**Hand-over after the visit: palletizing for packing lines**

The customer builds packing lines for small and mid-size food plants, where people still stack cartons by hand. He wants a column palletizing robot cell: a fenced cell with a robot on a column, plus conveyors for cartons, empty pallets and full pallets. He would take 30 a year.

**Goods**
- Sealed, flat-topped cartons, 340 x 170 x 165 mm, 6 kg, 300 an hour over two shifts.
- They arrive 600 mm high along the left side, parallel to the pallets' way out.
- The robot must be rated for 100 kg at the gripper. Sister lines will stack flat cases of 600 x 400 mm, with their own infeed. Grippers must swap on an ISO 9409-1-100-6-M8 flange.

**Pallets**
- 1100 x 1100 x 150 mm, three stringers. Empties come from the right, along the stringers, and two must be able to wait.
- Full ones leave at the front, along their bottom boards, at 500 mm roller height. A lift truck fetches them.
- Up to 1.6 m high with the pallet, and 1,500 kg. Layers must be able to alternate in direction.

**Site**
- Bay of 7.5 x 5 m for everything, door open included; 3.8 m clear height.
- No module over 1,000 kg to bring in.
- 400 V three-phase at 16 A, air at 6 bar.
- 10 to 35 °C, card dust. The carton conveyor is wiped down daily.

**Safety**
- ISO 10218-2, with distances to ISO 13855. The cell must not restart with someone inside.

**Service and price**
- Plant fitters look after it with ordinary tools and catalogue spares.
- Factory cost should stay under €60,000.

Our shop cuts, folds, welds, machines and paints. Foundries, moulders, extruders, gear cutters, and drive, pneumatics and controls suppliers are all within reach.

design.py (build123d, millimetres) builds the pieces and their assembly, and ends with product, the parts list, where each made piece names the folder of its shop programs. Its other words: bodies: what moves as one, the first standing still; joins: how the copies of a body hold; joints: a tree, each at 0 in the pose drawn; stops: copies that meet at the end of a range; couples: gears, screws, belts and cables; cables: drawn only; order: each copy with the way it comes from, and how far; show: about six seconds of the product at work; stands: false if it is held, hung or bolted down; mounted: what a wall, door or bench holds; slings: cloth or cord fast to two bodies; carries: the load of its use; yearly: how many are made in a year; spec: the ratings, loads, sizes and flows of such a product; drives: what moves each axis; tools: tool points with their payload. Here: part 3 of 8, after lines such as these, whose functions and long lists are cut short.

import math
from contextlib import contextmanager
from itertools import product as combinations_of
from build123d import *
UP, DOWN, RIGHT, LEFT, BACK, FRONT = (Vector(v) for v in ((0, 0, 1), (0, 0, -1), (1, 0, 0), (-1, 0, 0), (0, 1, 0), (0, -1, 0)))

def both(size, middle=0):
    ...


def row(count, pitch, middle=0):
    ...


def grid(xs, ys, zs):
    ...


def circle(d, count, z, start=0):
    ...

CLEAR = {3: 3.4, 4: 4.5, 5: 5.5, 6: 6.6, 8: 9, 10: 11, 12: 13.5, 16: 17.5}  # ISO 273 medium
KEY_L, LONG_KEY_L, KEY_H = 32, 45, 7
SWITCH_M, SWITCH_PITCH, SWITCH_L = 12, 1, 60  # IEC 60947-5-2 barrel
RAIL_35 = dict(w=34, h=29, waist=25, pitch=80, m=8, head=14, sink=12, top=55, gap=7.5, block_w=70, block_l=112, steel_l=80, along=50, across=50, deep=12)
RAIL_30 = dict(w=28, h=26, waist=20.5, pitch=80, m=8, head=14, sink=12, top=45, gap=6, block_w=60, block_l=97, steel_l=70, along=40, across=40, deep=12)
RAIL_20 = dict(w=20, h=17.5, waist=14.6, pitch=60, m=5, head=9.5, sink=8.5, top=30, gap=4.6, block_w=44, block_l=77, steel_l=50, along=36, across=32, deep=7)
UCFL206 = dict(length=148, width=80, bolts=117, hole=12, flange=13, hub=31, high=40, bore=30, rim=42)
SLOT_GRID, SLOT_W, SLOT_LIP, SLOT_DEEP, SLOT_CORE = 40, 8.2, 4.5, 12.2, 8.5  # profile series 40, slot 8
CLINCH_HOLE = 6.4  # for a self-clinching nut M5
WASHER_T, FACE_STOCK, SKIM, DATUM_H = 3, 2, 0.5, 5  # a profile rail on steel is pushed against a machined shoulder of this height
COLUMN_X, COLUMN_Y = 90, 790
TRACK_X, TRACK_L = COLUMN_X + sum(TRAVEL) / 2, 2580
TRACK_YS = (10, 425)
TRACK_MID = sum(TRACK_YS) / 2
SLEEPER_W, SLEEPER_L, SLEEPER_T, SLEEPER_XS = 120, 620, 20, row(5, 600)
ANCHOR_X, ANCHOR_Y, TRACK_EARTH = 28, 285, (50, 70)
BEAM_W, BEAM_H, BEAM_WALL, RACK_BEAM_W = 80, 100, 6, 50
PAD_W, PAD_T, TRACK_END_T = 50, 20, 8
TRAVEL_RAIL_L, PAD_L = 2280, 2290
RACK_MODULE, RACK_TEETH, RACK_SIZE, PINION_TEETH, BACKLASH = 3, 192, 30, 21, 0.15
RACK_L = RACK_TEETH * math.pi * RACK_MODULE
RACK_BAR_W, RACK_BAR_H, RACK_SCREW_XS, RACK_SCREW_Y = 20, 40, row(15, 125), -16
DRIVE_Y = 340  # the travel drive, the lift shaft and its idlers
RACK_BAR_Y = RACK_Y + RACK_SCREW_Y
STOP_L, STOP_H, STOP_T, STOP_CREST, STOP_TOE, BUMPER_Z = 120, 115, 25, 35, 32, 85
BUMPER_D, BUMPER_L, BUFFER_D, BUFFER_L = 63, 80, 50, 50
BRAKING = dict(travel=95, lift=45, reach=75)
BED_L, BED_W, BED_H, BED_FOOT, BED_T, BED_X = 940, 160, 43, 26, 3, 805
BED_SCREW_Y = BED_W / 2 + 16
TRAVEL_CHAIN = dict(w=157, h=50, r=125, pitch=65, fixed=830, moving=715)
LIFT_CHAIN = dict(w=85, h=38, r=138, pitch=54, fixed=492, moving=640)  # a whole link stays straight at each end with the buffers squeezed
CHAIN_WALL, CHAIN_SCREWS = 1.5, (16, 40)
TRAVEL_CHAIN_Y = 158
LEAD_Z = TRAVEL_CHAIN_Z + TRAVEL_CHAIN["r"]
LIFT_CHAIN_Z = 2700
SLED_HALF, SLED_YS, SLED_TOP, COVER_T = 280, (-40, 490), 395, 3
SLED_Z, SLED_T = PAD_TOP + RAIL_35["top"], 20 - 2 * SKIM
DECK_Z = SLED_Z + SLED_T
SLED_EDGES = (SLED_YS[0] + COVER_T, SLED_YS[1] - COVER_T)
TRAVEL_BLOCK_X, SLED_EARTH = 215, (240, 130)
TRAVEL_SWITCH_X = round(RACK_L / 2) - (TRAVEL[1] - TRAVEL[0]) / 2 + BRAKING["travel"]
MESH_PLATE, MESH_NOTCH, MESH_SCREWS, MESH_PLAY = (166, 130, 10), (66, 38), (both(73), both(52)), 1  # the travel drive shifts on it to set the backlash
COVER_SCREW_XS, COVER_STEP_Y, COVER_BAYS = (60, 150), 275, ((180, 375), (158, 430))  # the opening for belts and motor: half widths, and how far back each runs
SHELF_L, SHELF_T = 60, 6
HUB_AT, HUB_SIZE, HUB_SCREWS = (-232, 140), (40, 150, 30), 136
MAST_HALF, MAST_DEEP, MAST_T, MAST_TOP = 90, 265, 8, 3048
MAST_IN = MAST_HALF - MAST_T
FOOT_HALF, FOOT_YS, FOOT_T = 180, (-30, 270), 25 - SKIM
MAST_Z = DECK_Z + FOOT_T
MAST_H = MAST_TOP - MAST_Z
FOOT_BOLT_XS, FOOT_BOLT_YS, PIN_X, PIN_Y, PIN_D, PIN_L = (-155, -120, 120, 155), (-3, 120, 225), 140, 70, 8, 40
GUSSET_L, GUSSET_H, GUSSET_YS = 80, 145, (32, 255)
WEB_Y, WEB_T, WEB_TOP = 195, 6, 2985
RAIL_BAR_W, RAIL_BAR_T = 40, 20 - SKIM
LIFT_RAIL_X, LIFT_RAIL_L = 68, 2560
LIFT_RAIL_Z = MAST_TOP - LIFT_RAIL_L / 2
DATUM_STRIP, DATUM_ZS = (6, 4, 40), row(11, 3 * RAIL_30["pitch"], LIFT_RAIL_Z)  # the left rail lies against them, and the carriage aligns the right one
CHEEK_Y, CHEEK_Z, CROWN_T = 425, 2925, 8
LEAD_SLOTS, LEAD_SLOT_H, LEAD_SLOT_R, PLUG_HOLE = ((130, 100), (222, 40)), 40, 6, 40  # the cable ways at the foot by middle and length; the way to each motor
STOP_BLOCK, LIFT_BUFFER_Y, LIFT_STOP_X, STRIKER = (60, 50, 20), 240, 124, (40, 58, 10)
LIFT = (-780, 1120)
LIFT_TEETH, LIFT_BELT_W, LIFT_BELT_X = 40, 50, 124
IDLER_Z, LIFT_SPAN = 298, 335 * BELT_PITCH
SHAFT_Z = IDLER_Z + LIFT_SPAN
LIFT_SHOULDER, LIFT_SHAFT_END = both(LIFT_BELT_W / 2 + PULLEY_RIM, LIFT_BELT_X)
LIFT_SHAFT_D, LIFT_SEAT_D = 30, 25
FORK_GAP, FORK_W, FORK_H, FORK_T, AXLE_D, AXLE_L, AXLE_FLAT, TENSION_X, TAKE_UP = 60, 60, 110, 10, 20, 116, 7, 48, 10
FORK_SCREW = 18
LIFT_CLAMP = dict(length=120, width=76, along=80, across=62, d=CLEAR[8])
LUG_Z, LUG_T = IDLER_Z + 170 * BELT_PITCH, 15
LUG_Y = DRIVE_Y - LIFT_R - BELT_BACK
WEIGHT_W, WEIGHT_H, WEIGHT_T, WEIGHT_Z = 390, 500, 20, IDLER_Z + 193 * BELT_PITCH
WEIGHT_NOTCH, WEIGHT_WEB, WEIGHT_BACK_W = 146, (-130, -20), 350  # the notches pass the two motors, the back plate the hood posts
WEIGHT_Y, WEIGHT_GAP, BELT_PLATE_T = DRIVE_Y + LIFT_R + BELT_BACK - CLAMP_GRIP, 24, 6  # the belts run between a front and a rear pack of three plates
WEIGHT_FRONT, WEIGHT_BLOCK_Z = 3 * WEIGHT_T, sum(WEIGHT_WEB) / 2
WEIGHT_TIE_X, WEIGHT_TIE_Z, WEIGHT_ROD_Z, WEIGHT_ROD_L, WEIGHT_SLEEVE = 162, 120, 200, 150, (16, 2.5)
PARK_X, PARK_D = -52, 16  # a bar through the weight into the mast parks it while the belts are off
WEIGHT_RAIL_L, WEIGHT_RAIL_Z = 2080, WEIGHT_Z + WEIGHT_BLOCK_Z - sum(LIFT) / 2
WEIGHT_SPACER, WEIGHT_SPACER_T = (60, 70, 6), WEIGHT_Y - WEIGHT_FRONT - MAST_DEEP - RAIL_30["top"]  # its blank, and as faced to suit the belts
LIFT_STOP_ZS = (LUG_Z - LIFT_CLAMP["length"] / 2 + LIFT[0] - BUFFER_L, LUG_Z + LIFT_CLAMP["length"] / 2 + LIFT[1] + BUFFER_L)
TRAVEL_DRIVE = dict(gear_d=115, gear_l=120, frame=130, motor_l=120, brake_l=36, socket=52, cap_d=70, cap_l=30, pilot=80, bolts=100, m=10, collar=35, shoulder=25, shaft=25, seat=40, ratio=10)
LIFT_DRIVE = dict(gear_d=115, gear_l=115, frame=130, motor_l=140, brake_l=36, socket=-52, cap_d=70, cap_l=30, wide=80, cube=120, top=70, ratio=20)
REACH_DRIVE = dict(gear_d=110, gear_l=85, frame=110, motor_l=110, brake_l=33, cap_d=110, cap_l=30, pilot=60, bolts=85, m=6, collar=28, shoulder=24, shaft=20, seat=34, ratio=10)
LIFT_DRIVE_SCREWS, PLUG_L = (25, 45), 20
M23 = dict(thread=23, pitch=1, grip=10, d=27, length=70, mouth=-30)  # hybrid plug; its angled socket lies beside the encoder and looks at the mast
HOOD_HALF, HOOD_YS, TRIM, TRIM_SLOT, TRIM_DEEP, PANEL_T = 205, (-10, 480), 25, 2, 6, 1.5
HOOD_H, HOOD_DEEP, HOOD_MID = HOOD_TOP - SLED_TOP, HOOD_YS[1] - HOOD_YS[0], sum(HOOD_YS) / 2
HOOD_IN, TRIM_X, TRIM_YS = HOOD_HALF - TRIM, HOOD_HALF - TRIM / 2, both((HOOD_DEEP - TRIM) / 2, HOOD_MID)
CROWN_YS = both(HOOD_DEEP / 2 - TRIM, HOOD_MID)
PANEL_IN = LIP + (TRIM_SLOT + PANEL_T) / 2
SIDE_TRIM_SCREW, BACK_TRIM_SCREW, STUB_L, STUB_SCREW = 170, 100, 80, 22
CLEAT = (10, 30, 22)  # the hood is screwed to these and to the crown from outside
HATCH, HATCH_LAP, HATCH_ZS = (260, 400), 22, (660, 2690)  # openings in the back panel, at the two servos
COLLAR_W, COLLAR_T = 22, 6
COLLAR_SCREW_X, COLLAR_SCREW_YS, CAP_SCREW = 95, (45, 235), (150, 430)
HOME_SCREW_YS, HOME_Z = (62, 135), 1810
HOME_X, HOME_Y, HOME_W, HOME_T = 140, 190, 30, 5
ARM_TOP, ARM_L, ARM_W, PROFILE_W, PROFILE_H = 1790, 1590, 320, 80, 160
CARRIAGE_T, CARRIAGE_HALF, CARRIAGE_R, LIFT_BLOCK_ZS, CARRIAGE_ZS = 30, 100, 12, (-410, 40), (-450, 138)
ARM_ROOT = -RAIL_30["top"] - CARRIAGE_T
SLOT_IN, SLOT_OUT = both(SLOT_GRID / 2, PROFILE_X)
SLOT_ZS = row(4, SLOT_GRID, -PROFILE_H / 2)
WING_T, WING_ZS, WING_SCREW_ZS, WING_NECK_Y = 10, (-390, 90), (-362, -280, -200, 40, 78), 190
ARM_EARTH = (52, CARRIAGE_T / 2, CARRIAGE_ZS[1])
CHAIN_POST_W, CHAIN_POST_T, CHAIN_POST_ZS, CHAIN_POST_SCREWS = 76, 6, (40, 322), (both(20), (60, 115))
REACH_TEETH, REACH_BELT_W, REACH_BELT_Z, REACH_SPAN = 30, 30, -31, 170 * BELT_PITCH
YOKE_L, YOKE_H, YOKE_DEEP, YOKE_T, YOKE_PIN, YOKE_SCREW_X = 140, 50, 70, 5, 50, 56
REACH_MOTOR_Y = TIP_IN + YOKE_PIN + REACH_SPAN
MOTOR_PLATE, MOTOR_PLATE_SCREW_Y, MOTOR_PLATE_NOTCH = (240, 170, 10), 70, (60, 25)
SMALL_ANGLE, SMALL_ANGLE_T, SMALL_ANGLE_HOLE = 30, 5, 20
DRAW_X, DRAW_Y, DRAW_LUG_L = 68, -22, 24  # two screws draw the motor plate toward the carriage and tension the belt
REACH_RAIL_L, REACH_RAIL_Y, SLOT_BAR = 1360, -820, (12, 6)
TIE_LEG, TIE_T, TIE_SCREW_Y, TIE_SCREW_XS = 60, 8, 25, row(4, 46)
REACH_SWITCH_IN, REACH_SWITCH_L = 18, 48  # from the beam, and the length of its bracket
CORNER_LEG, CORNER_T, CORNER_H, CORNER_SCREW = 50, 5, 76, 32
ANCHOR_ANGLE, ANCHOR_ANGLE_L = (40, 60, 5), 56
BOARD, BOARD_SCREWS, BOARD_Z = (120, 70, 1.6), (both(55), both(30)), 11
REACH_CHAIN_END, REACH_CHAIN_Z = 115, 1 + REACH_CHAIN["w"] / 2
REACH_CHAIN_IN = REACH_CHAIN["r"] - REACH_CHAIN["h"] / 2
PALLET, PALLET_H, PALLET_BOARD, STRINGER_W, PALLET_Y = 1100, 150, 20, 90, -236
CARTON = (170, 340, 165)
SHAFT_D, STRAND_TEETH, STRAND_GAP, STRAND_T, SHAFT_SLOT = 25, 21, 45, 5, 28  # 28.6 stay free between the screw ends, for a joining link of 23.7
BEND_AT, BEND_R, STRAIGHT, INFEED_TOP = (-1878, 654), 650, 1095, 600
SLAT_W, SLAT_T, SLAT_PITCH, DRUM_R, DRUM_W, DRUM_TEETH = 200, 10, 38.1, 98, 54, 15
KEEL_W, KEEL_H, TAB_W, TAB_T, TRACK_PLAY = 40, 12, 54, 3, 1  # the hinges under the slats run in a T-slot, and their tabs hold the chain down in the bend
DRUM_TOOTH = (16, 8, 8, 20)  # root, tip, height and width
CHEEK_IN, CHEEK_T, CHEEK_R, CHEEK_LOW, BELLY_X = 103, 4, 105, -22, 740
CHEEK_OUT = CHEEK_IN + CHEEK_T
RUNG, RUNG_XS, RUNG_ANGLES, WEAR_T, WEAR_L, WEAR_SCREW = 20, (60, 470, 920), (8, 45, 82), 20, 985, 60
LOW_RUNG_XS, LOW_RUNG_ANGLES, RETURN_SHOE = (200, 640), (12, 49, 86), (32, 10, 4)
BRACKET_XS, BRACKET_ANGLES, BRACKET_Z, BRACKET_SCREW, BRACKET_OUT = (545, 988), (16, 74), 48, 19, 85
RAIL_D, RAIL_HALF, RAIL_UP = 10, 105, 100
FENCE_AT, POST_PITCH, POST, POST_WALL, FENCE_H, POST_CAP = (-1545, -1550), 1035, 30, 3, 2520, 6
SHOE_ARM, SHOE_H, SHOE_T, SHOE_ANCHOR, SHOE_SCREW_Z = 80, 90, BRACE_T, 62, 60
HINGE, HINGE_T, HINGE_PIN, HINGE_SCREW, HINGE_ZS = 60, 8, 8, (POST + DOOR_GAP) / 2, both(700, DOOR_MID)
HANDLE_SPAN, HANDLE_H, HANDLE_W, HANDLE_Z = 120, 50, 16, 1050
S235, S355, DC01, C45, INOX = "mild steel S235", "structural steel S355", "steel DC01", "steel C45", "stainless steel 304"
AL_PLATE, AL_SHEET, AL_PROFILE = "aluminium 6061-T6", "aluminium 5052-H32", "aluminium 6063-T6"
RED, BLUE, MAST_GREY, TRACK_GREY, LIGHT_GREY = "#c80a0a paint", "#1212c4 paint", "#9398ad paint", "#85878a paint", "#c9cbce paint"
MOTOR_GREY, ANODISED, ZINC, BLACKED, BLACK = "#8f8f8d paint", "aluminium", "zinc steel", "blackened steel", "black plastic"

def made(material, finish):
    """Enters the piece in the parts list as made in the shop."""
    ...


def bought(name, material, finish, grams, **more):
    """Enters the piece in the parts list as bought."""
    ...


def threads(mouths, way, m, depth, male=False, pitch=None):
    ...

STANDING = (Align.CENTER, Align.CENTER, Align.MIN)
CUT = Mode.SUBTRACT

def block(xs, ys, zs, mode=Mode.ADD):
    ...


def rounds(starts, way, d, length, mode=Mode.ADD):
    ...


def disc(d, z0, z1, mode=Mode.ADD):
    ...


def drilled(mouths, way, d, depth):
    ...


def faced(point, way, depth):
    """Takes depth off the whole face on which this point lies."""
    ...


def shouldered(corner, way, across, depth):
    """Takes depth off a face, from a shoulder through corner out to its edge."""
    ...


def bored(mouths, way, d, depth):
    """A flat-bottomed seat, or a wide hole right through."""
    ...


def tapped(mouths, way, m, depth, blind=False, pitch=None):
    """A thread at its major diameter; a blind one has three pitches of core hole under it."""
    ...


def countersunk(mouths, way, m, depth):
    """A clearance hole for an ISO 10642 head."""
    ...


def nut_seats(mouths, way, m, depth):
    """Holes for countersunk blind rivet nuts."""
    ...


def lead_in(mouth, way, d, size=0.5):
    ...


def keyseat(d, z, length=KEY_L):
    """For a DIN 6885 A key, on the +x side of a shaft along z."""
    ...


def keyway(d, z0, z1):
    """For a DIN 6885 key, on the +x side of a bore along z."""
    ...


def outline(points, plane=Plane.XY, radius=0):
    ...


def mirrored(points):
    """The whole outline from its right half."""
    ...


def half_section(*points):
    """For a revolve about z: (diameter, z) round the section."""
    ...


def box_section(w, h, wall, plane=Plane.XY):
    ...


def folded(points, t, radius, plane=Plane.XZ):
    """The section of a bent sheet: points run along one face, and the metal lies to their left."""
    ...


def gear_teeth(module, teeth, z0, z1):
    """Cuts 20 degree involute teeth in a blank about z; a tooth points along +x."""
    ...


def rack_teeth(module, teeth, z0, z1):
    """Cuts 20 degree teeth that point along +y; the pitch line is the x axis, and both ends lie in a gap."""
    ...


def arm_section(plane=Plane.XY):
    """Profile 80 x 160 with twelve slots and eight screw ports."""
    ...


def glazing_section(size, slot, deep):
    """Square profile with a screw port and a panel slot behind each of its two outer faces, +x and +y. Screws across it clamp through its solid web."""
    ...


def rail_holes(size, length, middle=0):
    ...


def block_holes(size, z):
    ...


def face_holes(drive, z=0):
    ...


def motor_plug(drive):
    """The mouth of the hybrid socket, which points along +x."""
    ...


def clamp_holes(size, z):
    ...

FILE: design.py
@bought("die-cast floor shoe for a 30 x 30 post", "aluminium", ANODISED, 480)
def make_post_shoe():
    socket = POST / 2 + 4
    gusset = mirrored([(SHOE_ARM, 0), (SHOE_ARM, SHOE_T), (socket, SHOE_H)])
    with BuildPart() as shoe:
        block(both(SHOE_ARM), both(socket), (0, SHOE_T))
        block(both(socket), both(SHOE_ARM), (0, SHOE_T))
        for plane, start in combinations_of((Plane.XZ, Plane.YZ), (-socket, POST / 2 + 0.1)):
            extrude(outline(gusset, plane.offset(start)), socket - POST / 2 - 0.1)
        drilled(circle(2 * SHOE_ANCHOR, 4, 0), UP, CLEAR[10], SHOE_T)
        drilled([(socket, 0, SHOE_SCREW_Z)], LEFT, CLEAR[6], 4)
    return shoe.part


DOOR_HINGE = "die-cast door hinge 60 x 60 with a fixed stainless pin, for M6, 800 N"


def hinge_leaf(side):
    """Its back lies on y = 0, and the pin stands along z."""
    block((side * (HINGE_T + 0.5), side * HINGE / 2), (0, HINGE_T), both(HINGE / 2))
    countersunk(grid(side * HINGE_SCREW, HINGE_T, both(HINGE_SCREW)), FRONT, 6, HINGE_T)


def knuckle(side, z0, z1):
    block((0, side * (HINGE_T + 1)), (0, HINGE_T), (z0, z1))
    rounds([(0, HINGE_T, z0)], UP, 2 * HINGE_T, z1 - z0)


@bought(DOOR_HINGE, "zinc", ZINC, 125)
def make_fixed_hinge_leaf():
    with BuildPart() as leaf:
        hinge_leaf(-1)
        for z in both(3 * HINGE / 8):
            knuckle(-1, *both(HINGE / 8, z))
        rounds([(0, HINGE_T, -HINGE / 2)], UP, HINGE_PIN, HINGE)
    return leaf.part


@bought(DOOR_HINGE, "zinc", ZINC, 100)
def make_moving_hinge_leaf():
    with BuildPart() as leaf:
        hinge_leaf(1)
        knuckle(1, *both(HINGE / 4 - 0.05))
        drilled([(0, HINGE_T, -HINGE / 2)], UP, HINGE_PIN + 0.1, HINGE)
    return leaf.part


HANDLE_HOLES = grid(0, 0, both(HANDLE_SPAN / 2))


@bought("bow handle, 120 between its M6 brass bushes", "PA6", "grey plastic", 60, threads=threads(HANDLE_HOLES, BACK, 6, 12))
def make_door_handle():
    with BuildPart() as handle:
        block(both(HANDLE_W / 2), (0, HANDLE_H), both((HANDLE_SPAN + HANDLE_W) / 2))
        block(both(HANDLE_W / 2), (0, HANDLE_H - HANDLE_W), both((HANDLE_SPAN - HANDLE_W) / 2), CUT)
        fillet(handle.edges().filter_by(Axis.X).filter_by_position(Axis.Y, 1, HANDLE_H), 12)
        tapped(HANDLE_HOLES, BACK, 6, 12)
    return handle.part


def drum_teeth(plane=Plane.XY, play=0, mode=Mode.ADD):
    """They enter the chain between its hinges; one points along +x."""
    (root, tip, h, w), r = DRUM_TOOTH, DRUM_R - KEEL_H
    tooth = outline([(x, y) for y, x in mirrored([(root / 2 + play, r - 1), (tip / 2 + play, r + h + play)])])
    with BuildSketch(plane) as teeth:
        with PolarLocations(0, DRUM_TEETH):
            add(tooth)
    extrude(teeth.sketch, w / 2 + play, both=True, mode=mode)


@bought("side-flexing slat top chain with hold-down tabs, pitch 38.1, acetal, 200 wide, 7100 long", "acetal (POM)", "#eeeeee plastic", 14000)
def make_carton_chain():
    """About the centre of the bend, with z = 0 at the height of the two shafts."""
    outer, sag, low = DRUM_R + SLAT_T, 20, CHEEK_LOW + RUNG + RETURN_SHOE[1]
    runs, under = (Plane((0, -BEND_R, 0), x_dir=RIGHT, z_dir=FRONT), Plane((-BEND_R, 0, 0), x_dir=BACK, z_dir=RIGHT)), SLAT_T + KEEL_H
    with BuildPart() as chain:
        for width, depths in ((SLAT_W, (0, SLAT_T)), (KEEL_W, (SLAT_T - 1, under - 1)), (TAB_W, (under - TAB_T, under))):  # slats, hinges and tabs
            with BuildSketch(*runs):
                with BuildLine():
                    for depth in depths:
                        r = outer - depth
                        belly = Vector(STRAIGHT, 0) + Vector(0, -r).rotate(Axis.Z, -sag)
                        Line((0, r), (STRAIGHT, r))
                        ThreePointArc((STRAIGHT, r), (STRAIGHT + r, 0), belly)
                        Polyline(belly, (BELLY_X + RUNG + depth * math.tan(math.radians(sag / 2)), low + depth), (0, low + depth))
                    Line(*[(0, outer - depth) for depth in depths])
                    Line(*[(0, low + depth) for depth in depths])
                make_face()
            extrude(amount=width / 2, both=True)
            with BuildSketch(Plane.XZ):
                with Locations((-BEND_R, outer - sum(depths) / 2), (-BEND_R, low + sum(depths) / 2)):
                    Rectangle(width, depths[1] - depths[0])
            revolve(axis=Axis.Z, revolution_arc=90)
        with BuildSketch(*runs):  # the joints between the slats
            with Locations(*[((k + 0.5) * SLAT_PITCH, outer) for k in range(int(STRAIGHT / SLAT_PITCH))]):
                Rectangle(2, 2, rotation=45)
        extrude(amount=SLAT_W / 2, both=True, mode=CUT)
        for run in runs:
            drum_teeth(run.shift_origin(run.from_local_coords((STRAIGHT, 0))), 0.3, CUT)  # the gaps between the hinges, only on the wheels
    return chain.part


DRUM_GRUBS = grid(0, 22, both(DRUM_W / 2 + 12))


@bought("sprocket for slat top chain, pitch 38.1, 15 teeth, steel hub, bore 25, keyway 8", "PA6", "white plastic", 1100, threads=threads(DRUM_GRUBS, FRONT, 6, 9.5))
def make_carton_chain_wheel():
    rim, hub = 2 * (DRUM_R - KEEL_H) - 0.06, DRUM_W / 2 + 20
    half = [(SHAFT_D, hub), (44, hub), (44, 6), (rim - 20, 6), (rim - 20, DRUM_W / 2), (rim, DRUM_W / 2)]
    with BuildPart() as wheel:
        revolve(half_section(*half, *[(d, -z) for d, z in reversed(half)]), Axis.Z)
        drum_teeth()
        keyway(SHAFT_D, -hub, hub)
        tapped(DRUM_GRUBS, FRONT, 6, 22)
    return wheel.part


GUIDE_BRACKET = "adjustable guide rail bracket with star knob, pin and rail clip"
CLIP_Y = RAIL_HALF - CHEEK_OUT
CLIP_LIP_Y, CLIP_PIN_Y, CLIP_SOCKET = CLIP_Y - RAIL_D / 4, CLIP_Y + 20, 15  # the jaws hold the rail from behind, and it stands 2.5 proud of them
CLIP_HEEL_Y, CLIP_SCREW = CLIP_PIN_Y - 2, Vector(0, CLIP_Y + 11, RAIL_UP)


@bought(GUIDE_BRACKET, "PA6-GF30", BLACK, 190)
def make_guide_bracket():
    """Its foot lies on y = 0 and it reaches out along +y."""
    out = BRACKET_OUT
    with BuildPart() as bracket:
        extrude(outline([(2, -26), (out - 30, -20), (out + 13, 25), (out + 13, 70), (out - 13, 70), (out - 22, 35), (2, 22)], Plane.YZ), 11, both=True)
        block(both(BRACKET_SCREW + 9), (0, 10), both(27))
        rounds([(0, out, 65)], UP, 34, RAIL_UP - 45)
        rounds([(0, out, RAIL_UP)], UP, 18, 40)
        rounds([(0, out, RAIL_UP + 36)], UP, 44, 18)  # star knob
        rounds([p + Vector(0, out) for p in circle(52, 6, RAIL_UP + 36)], UP, 14, 18, CUT)
        drilled([(0, out - 20, RAIL_UP)], BACK, 12, 40)
        drilled(grid(both(BRACKET_SCREW), 0, 0), BACK, CLEAR[6], 10)
    return bracket.part


@bought(GUIDE_BRACKET, "stainless steel", "stainless steel", 150)
def make_guide_pin():
    with BuildPart() as pin:
        rounds([(0, CLIP_PIN_Y, RAIL_UP)], BACK, 12, 160)
    return pin.part


def rail_seat():
    rounds([(-15, CLIP_Y, RAIL_UP)], RIGHT, RAIL_D, 30, CUT)
    for way in (LEFT, RIGHT):  # relieved toward both ends, for bent rails
        rounds([(way.X * 4, CLIP_Y, RAIL_UP)], way, RAIL_D + 1, 11, CUT)


@bought(GUIDE_BRACKET, "PA6-GF30", BLACK, 30, threads=threads([CLIP_SCREW], DOWN, 5, 13))
def make_guide_clip():
    with BuildPart() as clip:
        block(both(15), (CLIP_LIP_Y, CLIP_PIN_Y + CLIP_SOCKET), (RAIL_UP - 16, RAIL_UP + 12))
        chamfer(clip.edges().filter_by(Axis.Y), 5)
        block(both(15), (CLIP_LIP_Y, CLIP_HEEL_Y), (RAIL_UP, RAIL_UP + 12), CUT)
        rail_seat()
        tapped([CLIP_SCREW], DOWN, 5, 13)
        drilled([(0, CLIP_PIN_Y, RAIL_UP)], BACK, 12, CLIP_SOCKET)
    return clip.part


@bought("upper jaw of a guide rail clip", "PA6-GF30", BLACK, 6)
def make_guide_clip_jaw():
    with BuildPart() as jaw:
        block(both(15), (CLIP_LIP_Y, CLIP_HEEL_Y - 0.2), (RAIL_UP, RAIL_UP + 9))
        block(both(15), (CLIP_LIP_Y, CLIP_HEEL_Y - 3), (RAIL_UP, RAIL_UP + 0.5), CUT)  # it bears on its heel and on the rail
        rail_seat()
        drilled([CLIP_SCREW], UP, CLEAR[5], 9)
    return jaw.part


@bought("stringer pallet 1100 x 1100 x 150", "pine", "#d9bb84 paint", 30000, prop=True)
def make_pallet():
    half, lead, board = PALLET / 2, 140, 110
    ends = [(x, lead) for x in both(half - lead / 2)]
    with BuildPart() as pallet:
        for y in row(3, half - STRINGER_W / 2):
            block(both(half), both(STRINGER_W / 2, y), (PALLET_BOARD, PALLET_H - PALLET_BOARD))
        for x, w in ends + [(x, board) for x in row(6, 133)]:
            block(both(w / 2, x), both(half), (PALLET_H - PALLET_BOARD, PALLET_H))
        for x, w in ends + [(x, board) for x in row(3, 230)]:
            block(both(w / 2, x), both(half), (0, PALLET_BOARD))
    return pallet.part


@bought("filled carton 340 x 170 x 165", "card", "#d2b57e paint", 6000, prop=True)
def make_carton():
    with BuildPart() as carton:
        Box(*CARTON, align=STANDING)
        chamfer(carton.edges(), 1.5)
    return carton.part


# ======================================================================== Floor track

ANCHOR_HOLES, JACKING_HOLES = (grid(x, both(ANCHOR_Y), SLEEPER_T) for x in both(ANCHOR_X))
TRAVEL_RAIL_XS = rail_holes(RAIL_35, TRAVEL_RAIL_L)


def box_tube(w, h, wall, length):
    """Along x, about its middle."""
    with BuildPart() as tube:
        extrude(box_section(w, h, wall, Plane.YZ), length / 2, both=True)
    return tube.part

@made(S235, TRACK_GREY)
def make_sleeper():
    with BuildPart() as sleeper:
        block(both(SLEEPER_W / 2), both(SLEEPER_L / 2), (0, SLEEPER_T))
        drilled(ANCHOR_HOLES, DOWN, CLEAR[16], SLEEPER_T)
        tapped(JACKING_HOLES, DOWN, 16, SLEEPER_T)
        tapped(grid(0, both(BED_SCREW_Y, TRAVEL_CHAIN_Y - TRACK_MID), SLEEPER_T), DOWN, 6, SLEEPER_T)
        tapped([(TRACK_EARTH[0], TRACK_EARTH[1] - TRACK_MID, SLEEPER_T)], DOWN, 6, SLEEPER_T)
    return sleeper.part


@made(S235, TRACK_GREY)
def make_track_beam():
    return box_tube(BEAM_W, BEAM_H, BEAM_WALL, TRACK_L)


@made(S235, TRACK_GREY)
def make_rack_beam():
    return box_tube(RACK_BEAM_W, BEAM_H, BEAM_WALL, TRACK_L)


@made(S235, TRACK_GREY)
def make_rail_pad():
    with BuildPart() as pad:
        block(both(PAD_L / 2), both(PAD_W / 2), (0, PAD_T + DATUM_H))
        shouldered((0, RAIL_35["w"] / 2, PAD_T + DATUM_H), DOWN, FRONT, DATUM_H)
        tapped(grid(TRAVEL_RAIL_XS, 0, PAD_T), DOWN, RAIL_35["m"], PAD_T)
    return pad.part


@made(S235, TRACK_GREY)
def make_rack_seat():
    with BuildPart() as bar:
        block(both(round(RACK_L, -1) / 2), both(RACK_BAR_W / 2), (0, RACK_BAR_H + FACE_STOCK))
        faced(UP * (RACK_BAR_H + FACE_STOCK), DOWN, FACE_STOCK)
        tapped(grid(RACK_SCREW_XS, 0, RACK_BAR_H), DOWN, 6, 13, blind=True)
    return bar.part


@made(S235, TRACK_GREY)
def make_track_end_plate():
    with BuildPart() as plate:
        block(both(TRACK_END_T / 2), (TRACK_YS[0] - BEAM_W / 2, TRACK_YS[1] + BEAM_W / 2), (0, BEAM_H))
        block(both(TRACK_END_T), both(BED_W / 2 + 5, TRAVEL_CHAIN_Y), (BED_H - 8, BEAM_H), CUT)  # way for the cable chain
        drilled(grid(TRACK_END_T / 2, (*TRACK_YS, RACK_BAR_Y), BEAM_H / 4), LEFT, 10, TRACK_END_T)  # vents
    return plate.part


@made(S235, TRACK_GREY)
def make_end_stop():
    with BuildPart() as stop:
        extrude(outline([(0, 0), (STOP_L, 0), (STOP_L, STOP_TOE), (STOP_CREST, STOP_H), (0, STOP_H)], Plane.XZ), STOP_T / 2, both=True)
        tapped([(0, 0, BUMPER_Z)], RIGHT, 10, 20, blind=True)
    return stop.part


@bought("rack module 3, 30 x 30, C45, cut to 192 teeth, with 15 countersunk holes for M6 at 125", C45, "steel", 11240)
def make_rack():
    with BuildPart() as rack:
        block(both(RACK_L / 2), (RACK_MODULE - RACK_SIZE, RACK_MODULE), (0, RACK_SIZE))
        rack_teeth(RACK_MODULE, RACK_TEETH, 0, RACK_SIZE)
        countersunk(grid(RACK_SCREW_XS, RACK_SCREW_Y, RACK_SIZE), DOWN, 6, RACK_SIZE)
    return rack.part


BED_HOLES = grid([x - BED_X for x in SLEEPER_XS[3:]], both(BED_SCREW_Y), BED_T)
BED_CHAIN_X = COLUMN_X - TRACK_X + SLED_HALF + TRAVEL_CHAIN["moving"] - TRAVEL_CHAIN["fixed"] - BED_X


@made(DC01, TRACK_GREY)
def make_chain_bed():
    hat = mirrored([(BED_W / 2 + BED_FOOT, BED_T), (BED_W / 2, BED_T), (BED_W / 2, BED_H)])
    with BuildPart() as bed:
        extrude(folded(hat, BED_T, BED_T, Plane.YZ), BED_L / 2, both=True)
        drilled(BED_HOLES, DOWN, CLEAR[6], BED_T)
        nut_seats(grid([BED_CHAIN_X + x for x in CHAIN_SCREWS], 0, BED_H), DOWN, 5, BED_T)
    return bed.part


# ======================================================================== Sled

SLED_END = SLED_HALF - COVER_T
SLED_MID_Z = SLED_Z + SLED_T / 2
SLED_BLOCK_HOLES = [p + middle for middle in grid(both(TRAVEL_BLOCK_X), TRACK_YS, 0) for p in block_holes(RAIL_35, SLED_T)]
FOOT_BOLTS, FOOT_PINS = grid(FOOT_BOLT_XS, FOOT_BOLT_YS, FOOT_T), grid(both(PIN_X), PIN_Y, FOOT_T)
TENSION_XS = [x for middle in both(LIFT_BELT_X) for x in both(TENSION_X, middle)]
FORK_XS = [x for middle in both(LIFT_BELT_X) for x in both((FORK_GAP + FORK_T) / 2, middle)]
FORK_HOLES = grid(FORK_XS, both(FORK_SCREW, DRIVE_Y), 0)
COVER_XS = [side * x for side in (-1, 1) for x in COVER_SCREW_XS]


@made(S235, MAST_GREY)
def make_sled_plate():
    """Faced on both sides, for the guide blocks and the mast; nothing is welded to it."""
    with BuildPart() as plate:
        block(both(SLED_END), SLED_EDGES, (-SKIM, SLED_T + SKIM))
        rounds([(0, DRIVE_Y, -SKIM)], UP, TRAVEL_DRIVE["pilot"], SLED_T + 2 * SKIM, CUT)  # the pinion passes through here
        faced(DOWN * SKIM, UP, SKIM)
        faced(UP * (SLED_T + SKIM), DOWN, SKIM)
        drilled(FORK_HOLES, UP, CLEAR[5], SLED_T)
        drilled(SLED_BLOCK_HOLES, DOWN, CLEAR[8], SLED_T)
        drilled(grid(both(PIN_X), PIN_Y, SLED_T), DOWN, PIN_D, SLED_T)
        tapped([p + BACK * DRIVE_Y for p in grid(*MESH_SCREWS, SLED_T)], DOWN, 8, SLED_T)
        tapped([(*SLED_EARTH, SLED_T)], DOWN, 6, SLED_T)
        tapped(grid(FOOT_BOLT_XS, FOOT_BOLT_YS, SLED_T), DOWN, 16, SLED_T)
        tapped(grid(TENSION_XS, DRIVE_Y, SLED_T), DOWN, 8, SLED_T)
        tapped(grid(both(TRAVEL_SWITCH_X), RACK_BAR_Y, SLED_T), DOWN, SWITCH_M, SLED_T, pitch=SWITCH_PITCH)
        tapped(grid(HUB_AT[0], both(HUB_SCREWS / 2, HUB_AT[1]), SLED_T), DOWN, 5, SLED_T)
        for y, way in zip(SLED_EDGES, (BACK, FRONT)):
            tapped(grid(COVER_XS, y, SLED_T / 2), way, 6, 12, blind=True)
    return plate.part


@made(S235, BLACKED)
def make_travel_motor_plate():
    (w, length, t), (waist, ear), pilot = MESH_PLATE, MESH_NOTCH, TRAVEL_DRIVE["pilot"]
    half = [(w / 2, -length / 2), (w / 2, -ear), (waist, -ear), (waist, ear), (w / 2, ear), (w / 2, length / 2)]
    with BuildPart() as plate:
        extrude(outline(mirrored(half), radius=5), t)
        bored([(0, 0, t)], DOWN, pilot - 6, t)
        bored([(0, 0, t)], DOWN, pilot, 4)
        lead_in((0, 0, t), DOWN, pilot)
        drilled(grid(*MESH_SCREWS, t), DOWN, 8 + 2 * MESH_PLAY, t)
        countersunk(face_holes(TRAVEL_DRIVE), UP, TRAVEL_DRIVE["m"], t)
    return plate.part


def keyed_gear(module, teeth, width, bore):
    with BuildPart() as gear:
        disc(module * (teeth + 2), 0, width)
        disc(bore, 0, width, CUT)
        chamfer(gear.edges().filter_by(GeomType.CIRCLE), 0.5)
        gear_teeth(module, teeth, 0, width)
        keyway(bore, 0, width)
    return gear.part


@bought("spur gear module 3, 21 teeth, 40 wide, hardened teeth, bore 25, keyway 8", C45, BLACKED, 790)
def make_travel_pinion():
    """Its teeth are induction-hardened."""
    return keyed_gear(RACK_MODULE, PINION_TEETH, TRAVEL_DRIVE["seat"], TRAVEL_DRIVE["shaft"])


@made(S235, MAST_GREY)
def make_idler_fork():
    low = IDLER_Z - DECK_Z - TAKE_UP
    with BuildPart() as fork:
        block(both(FORK_T / 2), both(FORK_W / 2), (0, FORK_H))
        chamfer(fork.edges().filter_by(Axis.X).group_by(Axis.Z)[-1], 8)
        with BuildSketch(Plane.YZ):
            SlotCenterPoint((0, FORK_H), (0, low), AXLE_D + 0.4)
        extrude(amount=FORK_T, both=True, mode=CUT)
        tapped(grid(0, both(FORK_SCREW), 0), UP, 5, 12, blind=True)
    return fork.part


@made(C45, BLACKED)
def make_idler_axle():
    with BuildPart() as axle:
        rounds([(-AXLE_L / 2, 0, 0)], RIGHT, AXLE_D, AXLE_L)
        chamfer(axle.edges().filter_by(GeomType.CIRCLE), 0.5)
        bored(grid(both(TENSION_X), 0, AXLE_D / 2), DOWN, 15, AXLE_D / 2 - AXLE_FLAT)
        drilled(grid(both(TENSION_X), 0, AXLE_FLAT), DOWN, CLEAR[8], AXLE_FLAT + AXLE_D / 2)
    return axle.part


COVER_H = SLED_TOP - SLED_Z


def sled_cover(side):
    """One half, open toward the mast."""
    front, back = SLED_YS
    with BuildPart() as cover:
        extrude(folded([(back, 0), (back, COVER_H), (front, COVER_H), (front, 0)], COVER_T, COVER_T, Plane.YZ), side * SLED_END)
        block(both(MAST_HALF + 1), (-1 - DATUM_H, COVER_STEP_Y), (0, COVER_H), CUT)
        for half, end in COVER_BAYS:
            block(both(half), (COVER_STEP_Y, end), (0, COVER_H), CUT)
        for y, way in zip(SLED_YS, (BACK, FRONT)):
            drilled(grid([side * x for x in COVER_SCREW_XS], y, SLED_T / 2), way, CLEAR[6], COVER_T)
    return cover.part


@made(DC01, RED)
def make_left_sled_cover():
    return sled_cover(-1)


@made(DC01, RED)
def make_right_sled_cover():
    return sled_cover(1)


def cover_end(window):
    with BuildPart() as end:
        block(both(COVER_T / 2), SLED_YS, (0, COVER_H))
        fillet(end.edges().filter_by(Axis.X).group_by(Axis.Z)[-1], 2 * COVER_T)
        if window:
            with BuildSketch(Plane.YZ):
                with Locations((TRAVEL_CHAIN_Y, LEAD_Z - SLED_Z)):
                    RectangleRounded(TRAVEL_CHAIN["w"], TRAVEL_CHAIN["h"] - 4, 4)
            extrude(amount=COVER_T, both=True, mode=CUT)
    return end.part


@made(DC01, RED)
def make_left_cover_end():
    return cover_end(window=False)


@made(DC01, RED)
def make_right_cover_end():
    return cover_end(window=True)


@made(S235, RED)
def make_hood_cleat():
    t, length, h = CLEAT
    with BuildPart() as cleat:
        block((-t, 0), both(length / 2), (0, h))
        tapped([(0, 0, TRIM / 2)], LEFT, 5, t)
    return cleat.part


@made(S235, RED)
def make_chain_shelf():
    with BuildPart() as shelf:
        block((0, SHELF_L), both(TRAVEL_CHAIN["w"] / 2 - 10), (-SHELF_T, 0))
        tapped(grid(CHAIN_SCREWS, 0, 0), DOWN, 5, SHELF_T)
    return shelf.part


# ======================================================================== Mast; heights count from the top of its foot plate

LIFT_RAIL_ZS = rail_holes(RAIL_30, LIFT_RAIL_L, LIFT_RAIL_Z)
DUCT_MID = LEAD_SLOTS[1][0]
LIFT_SWITCH_ZS = (LIFT_STOP_ZS[0] + BUFFER_L + BRAKING["lift"], LIFT_STOP_ZS[1] - BUFFER_L - BRAKING["lift"])
PLUG_ZS = (DECK_Z + MESH_PLATE[2] + motor_plug(TRAVEL_DRIVE).Z, SHAFT_Z - motor_plug(LIFT_DRIVE).Z)
PLUG_X, PLUG_Y = TRAVEL_DRIVE["socket"], DRIVE_Y - M23["mouth"]
COLLAR_HOLES, CAP_HOLES = grid(both(COLLAR_SCREW_X), COLLAR_SCREW_YS, 0), grid(both(CAP_SCREW[0]), CAP_SCREW[1], 0)
STUB_X = HOOD_IN - STUB_L / 2
SLOT_END = MAST_DEEP - MAST_T


@made(S235, MAST_GREY)
def make_foot_plate():
    with BuildPart() as plate:
        block(both(FOOT_HALF), FOOT_YS, (-SKIM, FOOT_T))
        fillet(plate.edges().filter_by(Axis.Z), 8)
        faced(DOWN * SKIM, UP, SKIM)
        drilled(FOOT_BOLTS, DOWN, CLEAR[16], FOOT_T)
        drilled(FOOT_PINS, DOWN, PIN_D, FOOT_T)
    return plate.part


@made(S235, MAST_GREY)
def make_gusset():
    with BuildPart() as gusset:
        extrude(outline([(12, 0), (GUSSET_L, 0), (GUSSET_L, 15), (15, GUSSET_H), (0, GUSSET_H), (0, 12)], Plane.XZ), MAST_T / 2, both=True)
    return gusset.part


@made(S235, MAST_GREY)
def make_mast_side():
    cheek, shaft = CHEEK_Z - MAST_Z, SHAFT_Z - MAST_Z
    corners = [(RAIL_BAR_T, 0), (MAST_DEEP, 0), (MAST_DEEP, cheek), (CHEEK_Y, cheek), (CHEEK_Y, MAST_H), (RAIL_BAR_T, MAST_H)]
    with BuildPart() as side:
        extrude(outline(corners, Plane.YZ), MAST_T / 2, both=True)
        with BuildSketch(Plane.YZ):
            SlotCenterPoint((DRIVE_Y + shaft - cheek, cheek), (DRIVE_Y, shaft), LIFT_SHAFT_D + 4)  # the lift drive comes out down and back
            for y, length in LEAD_SLOTS:
                with Locations((y, LEAD_Z - MAST_Z)):
                    RectangleRounded(length, LEAD_SLOT_H, LEAD_SLOT_R)
        extrude(amount=MAST_T, both=True, mode=CUT)
        drilled(grid(MAST_T / 2, both(UCFL206["bolts"] / 2, DRIVE_Y), shaft), LEFT, CLEAR[10], MAST_T)
        tapped(grid(MAST_T / 2, DUCT_MID, [z - MAST_Z for z in LIFT_SWITCH_ZS]), LEFT, SWITCH_M, MAST_T, pitch=SWITCH_PITCH)
    return side.part


@made(S235, MAST_GREY)
def make_mast_back():
    with BuildPart() as back:
        block(both(MAST_IN), (0, MAST_T), (0, MAST_H))
        rounds(grid(PLUG_X, 0, [z - MAST_Z for z in PLUG_ZS]), BACK, PLUG_HOLE, MAST_T, CUT)
        drilled(grid(PARK_X, 0, [WEIGHT_Z + WEIGHT_BLOCK_Z - lift - MAST_Z for lift in (0, LIFT[0])]), BACK, PARK_D, MAST_T)
        tapped(grid(0, MAST_T, rail_holes(RAIL_30, WEIGHT_RAIL_L, WEIGHT_RAIL_Z - MAST_Z)), FRONT, RAIL_30["m"], MAST_T)
    return back.part


@made(S235, MAST_GREY)
def make_mast_web():
    with BuildPart() as web:
        block(both(MAST_IN), (0, WEB_T), (0, WEB_TOP - MAST_Z))
        tapped(grid(0, 0, [LIFT_CHAIN_Z - LIFT_CHAIN["fixed"] + s - MAST_Z for s in CHAIN_SCREWS]), BACK, 5, WEB_T)
    return web.part


@made(S235, MAST_GREY)
def make_rail_bar():
    with BuildPart() as bar:
        block(both(RAIL_BAR_W / 2), (-SKIM, RAIL_BAR_T), (0, MAST_H))
        shouldered((-RAIL_30["w"] / 2, -SKIM, 0), BACK, RIGHT, SKIM)
        tapped(grid(0, 0, [z - MAST_Z for z in LIFT_RAIL_ZS]), BACK, RAIL_30["m"], RAIL_BAR_T)
    return bar.part


@made(S235, MAST_GREY)
def make_datum_strip():
    w, t, length = DATUM_STRIP
    with BuildPart() as strip:
        block((SKIM - w, SKIM), (-t, 0), both(length / 2))
        faced(RIGHT * SKIM, LEFT, SKIM)
    return strip.part


CROWN_DRIVE_HOLES = grid(both(LIFT_DRIVE_SCREWS[0]), both(LIFT_DRIVE_SCREWS[1], DRIVE_Y), CROWN_T)


@made(S235, MAST_GREY)
def make_crown_plate():
    with BuildPart() as crown:
        block(both(HOOD_IN), CROWN_YS, (0, CROWN_T))
        block(both(MAST_IN), (0, SLOT_END), (0, CROWN_T), CUT)  # the cable chain rises through here
        countersunk(CROWN_DRIVE_HOLES, DOWN, 8, CROWN_T)
        tapped(COLLAR_HOLES + CAP_HOLES, UP, 5, CROWN_T)
        for side in (-1, 1):
            tapped(grid(side * HOOD_IN, both(SIDE_TRIM_SCREW, HOOD_MID), CROWN_T / 2), LEFT * side, 5, 12, blind=True)
            tapped(grid(both(STUB_SCREW, side * STUB_X), CROWN_YS[0], CROWN_T / 2), BACK, 5, 12, blind=True)
        tapped(grid(both(BACK_TRIM_SCREW), CROWN_YS[1], CROWN_T / 2), FRONT, 5, 12, blind=True)
    return crown.part


@made(S235, MAST_GREY)
def make_lift_stop_block():
    w, deep, h = STOP_BLOCK
    with BuildPart() as stop:
        block((0, w), (MAST_DEEP - deep, MAST_DEEP), both(h / 2))
        tapped([(LIFT_STOP_X - MAST_HALF, LIFT_BUFFER_Y, h / 2)], DOWN, 8, h)
    return stop.part


@made(C45, "steel")
def make_lift_shaft():
    end, d, seat = LIFT_SHAFT_END - 1, LIFT_SHAFT_D - 0.02, LIFT_SEAT_D - 0.02
    half = [(0, end), (seat - 2, end), (seat, end - 1), (seat, LIFT_SHOULDER), (d - 1, LIFT_SHOULDER), (d, LIFT_SHOULDER - 0.5)]
    with BuildPart() as shaft:
        revolve(half_section(*half, *[(x, -z) for x, z in reversed(half)]), Axis.Z)
        keyseat(LIFT_SHAFT_D, 0, LONG_KEY_L)
        for side in (-1, 1):
            keyseat(LIFT_SEAT_D, side * LIFT_BELT_X, LONG_KEY_L)
            tapped([(0, 0, side * end)], DOWN * side, 8, 20, blind=True)
    return shaft.part


WEIGHT_HOLES = [Vector(x + p.Y, 0, p.X) for x in both(LIFT_BELT_X) for p in clamp_holes(LIFT_CLAMP, 0)]
WEIGHT_BLOCK_HOLES = [Vector(p.Y, 0, WEIGHT_BLOCK_Z + p.X) for p in block_holes(RAIL_30, 0)]
WEIGHT_TIES, WEIGHT_RODS = (grid(both(WEIGHT_TIE_X), 0, both(z)) for z in (WEIGHT_TIE_Z, WEIGHT_ROD_Z))


def weight_plate(width, front=False):
    with BuildPart() as plate:
        block(both(width / 2), (0, WEIGHT_T), both(WEIGHT_H / 2))
        for z, end in zip(WEIGHT_WEB, both(WEIGHT_H / 2)):
            block(both(WEIGHT_NOTCH / 2), (0, WEIGHT_T), (z, end), CUT)
        fillet(plate.edges().filter_by(Axis.Y), 6)
        drilled([(PARK_X, 0, WEIGHT_BLOCK_Z)], BACK, PARK_D, WEIGHT_T)
        if front:
            tapped(WEIGHT_HOLES, BACK, 8, WEIGHT_T)
            tapped(WEIGHT_TIES + WEIGHT_RODS, BACK, 10, WEIGHT_T)
            tapped(grid(both(WEIGHT_TIE_X), WEIGHT_T / 2, WEIGHT_H / 2), DOWN, 10, 20, blind=True)  # for lifting eyes
            drilled(WEIGHT_BLOCK_HOLES, BACK, CLEAR[8], WEIGHT_T)
        else:
            drilled(WEIGHT_TIES + WEIGHT_RODS, BACK, CLEAR[10], WEIGHT_T)
            drilled(WEIGHT_HOLES + WEIGHT_BLOCK_HOLES, BACK, PARK_D, WEIGHT_T)  # ways to the screws of the belt clamps and the guide block
    return plate.part


@made(S235, TRACK_GREY)
def make_counterweight_plate():
    return weight_plate(WEIGHT_W)


@made(S235, TRACK_GREY)
def make_counterweight_back_plate():
    return weight_plate(WEIGHT_BACK_W)


@made(S235, TRACK_GREY)
def make_counterweight_front_plate():
    return weight_plate(WEIGHT_W, front=True)


@made(S235, BLACKED)
def make_counterweight_spacer():
    w, h, t = WEIGHT_SPACER
    with BuildPart() as packer:
        block(both(w / 2), (-t, 0), both(h / 2, WEIGHT_BLOCK_Z))
        faced(FRONT * t, BACK, t - WEIGHT_SPACER_T)
        drilled(WEIGHT_BLOCK_HOLES, FRONT, CLEAR[8], t)
    return packer.part


@made(S235, ZINC)
def make_counterweight_sleeve():
    return spacer(*WEIGHT_SLEEVE, WEIGHT_GAP)


@made(S235, ZINC)
def make_belt_back_plate():
    with BuildPart() as plate:
        block(both(LIFT_CLAMP["length"] / 2), both(LIFT_CLAMP["width"] / 2 + 4), (0, BELT_PLATE_T))
        drilled(clamp_holes(LIFT_CLAMP, 0), UP, CLEAR[8], BELT_PLATE_T)
    return plate.part


# ======================================================================== Column hood

PANEL_LAP = TRIM_DEEP - 0.25
PANEL_H = HOOD_H - 2 * (TRIM - PANEL_LAP)
PANEL_Z = SLED_TOP + TRIM - TRIM_DEEP
HATCH_HOLES = grid(0, both((HATCH[0] + HATCH_LAP) / 2), both(HATCH[1] / 2 - 2 * HATCH_LAP))


def trim(length, screw, m, ported=False):
    """Along z about its middle, with a screw hole across it toward each end."""
    with BuildPart() as profile:
        extrude(glazing_section(TRIM, TRIM_SLOT, TRIM_DEEP), length / 2, both=True)
        drilled(grid(TRIM / 2, 0, both(screw)), LEFT, CLEAR[m], TRIM)
        if ported:
            for way in (UP, DOWN):
                tapped([way * -length / 2], way, 6, 18)
    return profile.part


@made(AL_PROFILE, ANODISED)
def make_hood_post():
    return trim(HOOD_H, (HOOD_H - TRIM) / 2, 6)


@made(AL_PROFILE, ANODISED)
def make_hood_side_trim():
    return trim(HOOD_DEEP - 2 * TRIM, SIDE_TRIM_SCREW, 5, ported=True)


@made(AL_PROFILE, ANODISED)
def make_hood_back_trim():
    return trim(2 * HOOD_IN, BACK_TRIM_SCREW, 5)


@made(AL_PROFILE, ANODISED)
def make_hood_front_trim():
    return trim(STUB_L, STUB_SCREW, 5)


def hood_panel(width, holes=(), hatch_zs=()):
    with BuildPart() as panel:
        block((0, PANEL_T), both(width / 2 - TRIM + PANEL_LAP), (0, PANEL_H))
        if holes:
            drilled(holes, RIGHT, CLEAR[5], PANEL_T)
        for z in hatch_zs:
            with BuildSketch(Plane.YZ) as opening:
                with Locations((0, z - PANEL_Z)):
                    RectangleRounded(*HATCH, 10)
            extrude(opening.sketch, PANEL_T, mode=CUT)
            drilled([p + UP * (z - PANEL_Z) for p in HATCH_HOLES], RIGHT, CLINCH_HOLE, PANEL_T)
    return panel.part


@made(DC01, RED)
def make_left_hood_panel():
    return hood_panel(HOOD_DEEP)


@made(DC01, RED)
def make_right_hood_panel():
    return hood_panel(HOOD_DEEP, grid(0, [y - HOOD_MID for y in HOME_SCREW_YS], HOME_Z - PANEL_Z))


@made(DC01, RED)
def make_back_hood_panel():
    return hood_panel(2 * HOOD_HALF, hatch_zs=HATCH_ZS)


@made(DC01, RED)
def make_service_hatch():
    with BuildPart() as hatch:
        with BuildSketch(Plane.YZ):
            RectangleRounded(*(size + 2 * HATCH_LAP for size in HATCH), 10)
        extrude(amount=PANEL_T)
        drilled(HATCH_HOLES, RIGHT, CLEAR[5], PANEL_T)
    return hatch.part


@made(DC01, RED)
def make_hood_cap():
    with BuildPart() as cap:
        block(both(HOOD_IN - 0.5), (CROWN_YS[0] + 0.5, CROWN_YS[1] - 0.5), (0, PANEL_T))
        block(both(MAST_IN), (0, SLOT_END), (0, PANEL_T), CUT)
        drilled(COLLAR_HOLES + CAP_HOLES, UP, CLEAR[5], PANEL_T)
    return cap.part


@made(AL_SHEET, ANODISED)
def make_hood_collar():
    with BuildPart() as collar:
        block(both(MAST_IN + COLLAR_W), (CROWN_YS[0] + 0.5, SLOT_END + COLLAR_W), (0, COLLAR_T))
        block(both(MAST_IN), (0, SLOT_END), (0, COLLAR_T), CUT)
        fillet(collar.edges().filter_by(Axis.Z), 3)
        drilled(COLLAR_HOLES, UP, CLEAR[5], COLLAR_T)
    return collar.part


@made(S235, ZINC)
def make_home_sensor_bracket():
    """Its foot lies on x = 0, against the panel."""
    drop, knee = HOOD_HALF - PANEL_IN - HOME_X, (HOME_SCREW_YS[1] + HOME_Y) // 2
    with BuildPart() as bracket:
        extrude(folded([(0, HOME_SCREW_YS[0] - 15), (0, knee), (-drop, knee), (-drop, HOME_Y + 15)], HOME_T, HOME_T, Plane.XY), HOME_W / 2, both=True)
        tapped(grid(0, HOME_SCREW_YS, 0), LEFT, 5, HOME_T)
        tapped([(-drop, HOME_Y, 0)], LEFT, SWITCH_M, HOME_T, pitch=SWITCH_PITCH)
    return bracket.part


# ======================================================================== Carriage and arm

CARRIAGE_BLOCK_HOLES = [Vector(x + p.Y, 0, z + p.X) for x in both(LIFT_RAIL_X) for z in LIFT_BLOCK_ZS for p in block_holes(RAIL_30, 0)]
ARM_BOLTS = grid((-SLOT_OUT, -SLOT_IN, SLOT_IN, SLOT_OUT), CARRIAGE_T, SLOT_ZS)
CHAIN_POST_HOLES = grid(CHAIN_POST_SCREWS[0], 0, CHAIN_POST_SCREWS[1])
LUG_HOLES = [Vector(p.Y, 0, p.X) for p in clamp_holes(LIFT_CLAMP, 0)]
REACH_RAIL_YS = rail_holes(RAIL_20, REACH_RAIL_L)


@made(AL_PLATE, ANODISED)
def make_carriage_plate():
    low, high = CARRIAGE_ZS
    half = [(CARRIAGE_HALF, low), (CARRIAGE_HALF, -PROFILE_H), (ARM_W / 2, -PROFILE_H), (ARM_W / 2, 0), (CARRIAGE_HALF, 0), (CARRIAGE_HALF, high)]
    with BuildPart() as plate:
        extrude(outline(mirrored(half), Plane.XZ, CARRIAGE_R), -CARRIAGE_T)
        drilled(CARRIAGE_BLOCK_HOLES, BACK, CLEAR[8], CARRIAGE_T)
        drilled([p + FRONT * CARRIAGE_T for p in ARM_BOLTS], BACK, CLEAR[10], CARRIAGE_T)
        tapped(CHAIN_POST_HOLES, BACK, 6, 16, blind=True)
        tapped(grid(both(DRAW_X), 0, MOTOR_PLATE[2] + SMALL_ANGLE_HOLE), BACK, 6, 22, blind=True)
        tapped([ARM_EARTH], DOWN, 6, 13, blind=True)
        for side in (-1, 1):
            tapped(grid(side * CARRIAGE_HALF, CARRIAGE_T / 2, WING_SCREW_ZS), LEFT * side, 8, 18, blind=True)
    return plate.part


@made(S235, MAST_GREY)
def make_carriage_wing():
    """It reaches past the mast to the belt."""
    neck, root = both(LIFT_CLAMP["length"] / 2, LUG_Z - ARM_TOP), 2 * CARRIAGE_T
    lower, upper = ([(0, z), (root, z), (WING_NECK_Y - ARM_ROOT, n), (LUG_Y - LUG_T - ARM_ROOT, n)] for z, n in zip(WING_ZS, neck))
    with BuildPart() as wing:
        extrude(outline(lower + upper[::-1], Plane.YZ), WING_T / 2, both=True)
        with BuildSketch(Plane.YZ):  # clears the arm's flange and its screws
            with Locations((0, -PROFILE_H / 2)):
                RectangleRounded(3 * CARRIAGE_T, PROFILE_H + 2 * CARRIAGE_R + 2, 8)
        extrude(amount=WING_T, both=True, mode=CUT)
        drilled(grid(WING_T / 2, CARRIAGE_T / 2, WING_SCREW_ZS), LEFT, CLEAR[8], WING_T)
    return wing.part


@made(S235, MAST_GREY)
def make_belt_lug():
    with BuildPart() as lug:
        block(both(LIFT_CLAMP["width"] / 2 + 4), (-LUG_T, 0), both(LIFT_CLAMP["length"] / 2))
        tapped(LUG_HOLES, FRONT, 8, LUG_T)
    return lug.part


@made(S235, MAST_GREY)
def make_striker_plate():
    """Between wing and lug; it meets a buffer."""
    w, length, t = STRIKER
    with BuildPart() as plate:
        block(both(w / 2), (-length, 0), both(t / 2))
    return plate.part


@made(S235, ZINC)
def make_chain_post():
    with BuildPart() as post:
        block(both(CHAIN_POST_W / 2), (-CHAIN_POST_T, 0), CHAIN_POST_ZS)
        fillet(post.edges().filter_by(Axis.Y), 5)
        drilled(CHAIN_POST_HOLES, FRONT, CLEAR[6], CHAIN_POST_T)
        tapped(grid(0, 0, [LIFT_CHAIN_Z - LIFT_CHAIN["moving"] + s - ARM_TOP for s in CHAIN_SCREWS]), FRONT, 5, CHAIN_POST_T)
    return post.part


def mitred(length, ends):
    """Arm profile from y = 0 toward -y; its long side is +x."""
    half = PROFILE_W / 2
    extrude(arm_section(Plane.XZ), length)
    for y, inward in ((-length, 1), (0, -1))[:ends]:
        extrude(outline([(half, y), (-half, y), (-half, y + inward * PROFILE_W)]), PROFILE_H, both=True, mode=CUT)


@made(AL_PROFILE, ANODISED)
def make_arm_beam():
    with BuildPart() as beam:
        mitred(ARM_L, ends=1)
        tapped(grid(both(SLOT_GRID / 2), 0, row(4, SLOT_GRID)), FRONT, 10, 30)
    return beam.part


@made(AL_PROFILE, ANODISED)
def make_arm_end_piece():
    with BuildPart() as end:
        mitred(ARM_W, ends=2)
    return end.part


@made(S235, ZINC)
def make_slot_bar():
    w, t = SLOT_BAR
    with BuildPart() as bar:
        block(both(w / 2), both(REACH_RAIL_L / 2), (0, t))
        tapped(grid(0, REACH_RAIL_YS, 0), UP, RAIL_20["m"], t)
    return bar.part


def angle_bar(w, h, t, length, plane):
    """The heel lies on the plane's normal."""
    extrude(outline([(0, 0), (w, 0), (w, t), (t, t), (t, h), (0, h)], plane), length / 2, both=True)

OUTER_TIE_HOLES, ROOT_TIE_HOLES, TIP_TIE_HOLES = (grid(xs, TIE_SCREW_Y, TIE_T) for xs in (both(SLOT_OUT), both(SLOT_IN), TIE_SCREW_XS))


@made(S235, ZINC)
def make_reach_stop_angle():
    with BuildPart() as tie:
        angle_bar(TIE_LEG, TIE_LEG, TIE_T, ARM_W, Plane.YZ)
        drilled(OUTER_TIE_HOLES + ROOT_TIE_HOLES + TIP_TIE_HOLES, DOWN, CLEAR[8], TIE_T)
    return tie.part


@made(S235, ZINC)
def make_reach_switch_bracket():
    with BuildPart() as bracket:
        angle_bar(SMALL_ANGLE, SMALL_ANGLE, SMALL_ANGLE_T, REACH_SWITCH_L, Plane.YZ)
        drilled([(-REACH_SWITCH_L / 4, 0, SMALL_ANGLE_HOLE)], BACK, CLEAR[8], SMALL_ANGLE_T)
        tapped([(REACH_SWITCH_L / 4, REACH_SWITCH_IN, 0)], UP, SWITCH_M, SMALL_ANGLE_T, pitch=SWITCH_PITCH)
    return bracket.part


@made(S235, ZINC)
def make_tension_lug():
    with BuildPart() as lug:
        angle_bar(SMALL_ANGLE, SMALL_ANGLE, SMALL_ANGLE_T, DRAW_LUG_L, Plane.YZ)
        drilled([(0, 0, SMALL_ANGLE_HOLE)], BACK, CLEAR[6], SMALL_ANGLE_T)
        drilled([(0, SMALL_ANGLE_HOLE, 0)], UP, CLEAR[6], SMALL_ANGLE_T)
    return lug.part


@made(S235, ZINC)
def make_corner_angle():
    with BuildPart() as angle:
        angle_bar(CORNER_LEG, CORNER_LEG, CORNER_T, CORNER_H, Plane.XY)
        drilled(grid(CORNER_SCREW, 0, both(SLOT_GRID / 2)), BACK, CLEAR[8], CORNER_T)
        drilled(grid(0, CORNER_SCREW, both(SLOT_GRID / 2)), RIGHT, CLEAR[8], CORNER_T)
    return angle.part


YOKE_HOLES = grid(both(YOKE_SCREW_X), YOKE_T, SLOT_ZS[-1] - REACH_BELT_Z)


@made(S235, ZINC)
def make_idler_yoke():
    with BuildPart() as yoke:
        block(both(YOKE_L / 2), (0, YOKE_DEEP), both(YOKE_H / 2))
        block(both(YOKE_L / 2), (YOKE_T, YOKE_DEEP), both(YOKE_H / 2 - YOKE_T), CUT)
        drilled([p + FRONT * YOKE_T for p in YOKE_HOLES], BACK, CLEAR[8], YOKE_T)
        drilled([(0, YOKE_PIN, YOKE_H / 2)], DOWN, 10.2, YOKE_H)
    return yoke.part


MOTOR_PLATE_HOLES = grid(both(SLOT_IN), both(MOTOR_PLATE_SCREW_Y), MOTOR_PLATE[2])


@made(AL_PLATE, ANODISED)
def make_reach_motor_plate():
    w, length, t = MOTOR_PLATE
    with BuildPart() as plate:
        block(both(w / 2), both(length / 2), (0, t))
        block(both(MOTOR_PLATE_NOTCH[0]), (-length / 2, MOTOR_PLATE_NOTCH[1] - length / 2), (0, t), CUT)  # room for the slide's post
        fillet(plate.edges().filter_by(Axis.Z), 6)
        bored([(0, 0, t)], DOWN, REACH_DRIVE["pilot"], t)
        lead_in((0, 0, t), DOWN, REACH_DRIVE["pilot"])
        drilled(MOTOR_PLATE_HOLES, DOWN, CLEAR[8], t)
        drilled(face_holes(REACH_DRIVE, t), DOWN, CLEAR[REACH_DRIVE["m"]], t)
        tapped(grid(both(DRAW_X), DRAW_Y - SMALL_ANGLE_HOLE - REACH_MOTOR_Y, t), DOWN, 6, t)
    return plate.part


@made(S235, ZINC)
def make_chain_anchor():
    w, h, t = ANCHOR_ANGLE
    with BuildPart() as anchor:
        angle_bar(w, h, t, ANCHOR_ANGLE_L, Plane.YZ)
        drilled([(0, REACH_CHAIN_IN - SLOT_IN, 0)], UP, CLEAR[8], t)
        tapped(grid([s - ANCHOR_ANGLE_L / 2 for s in CHAIN_SCREWS], 0, REACH_CHAIN_Z), BACK, 5, t)
    return anchor.part


@made("FR4", "green plastic")
def make_distribution_board():
    w, h, t = BOARD
    with BuildPart() as board:
        block(both(w / 2), both(h / 2), (0, t))
        drilled(grid(*BOARD_SCREWS, 0), UP, 3.2, t)
    return board.part
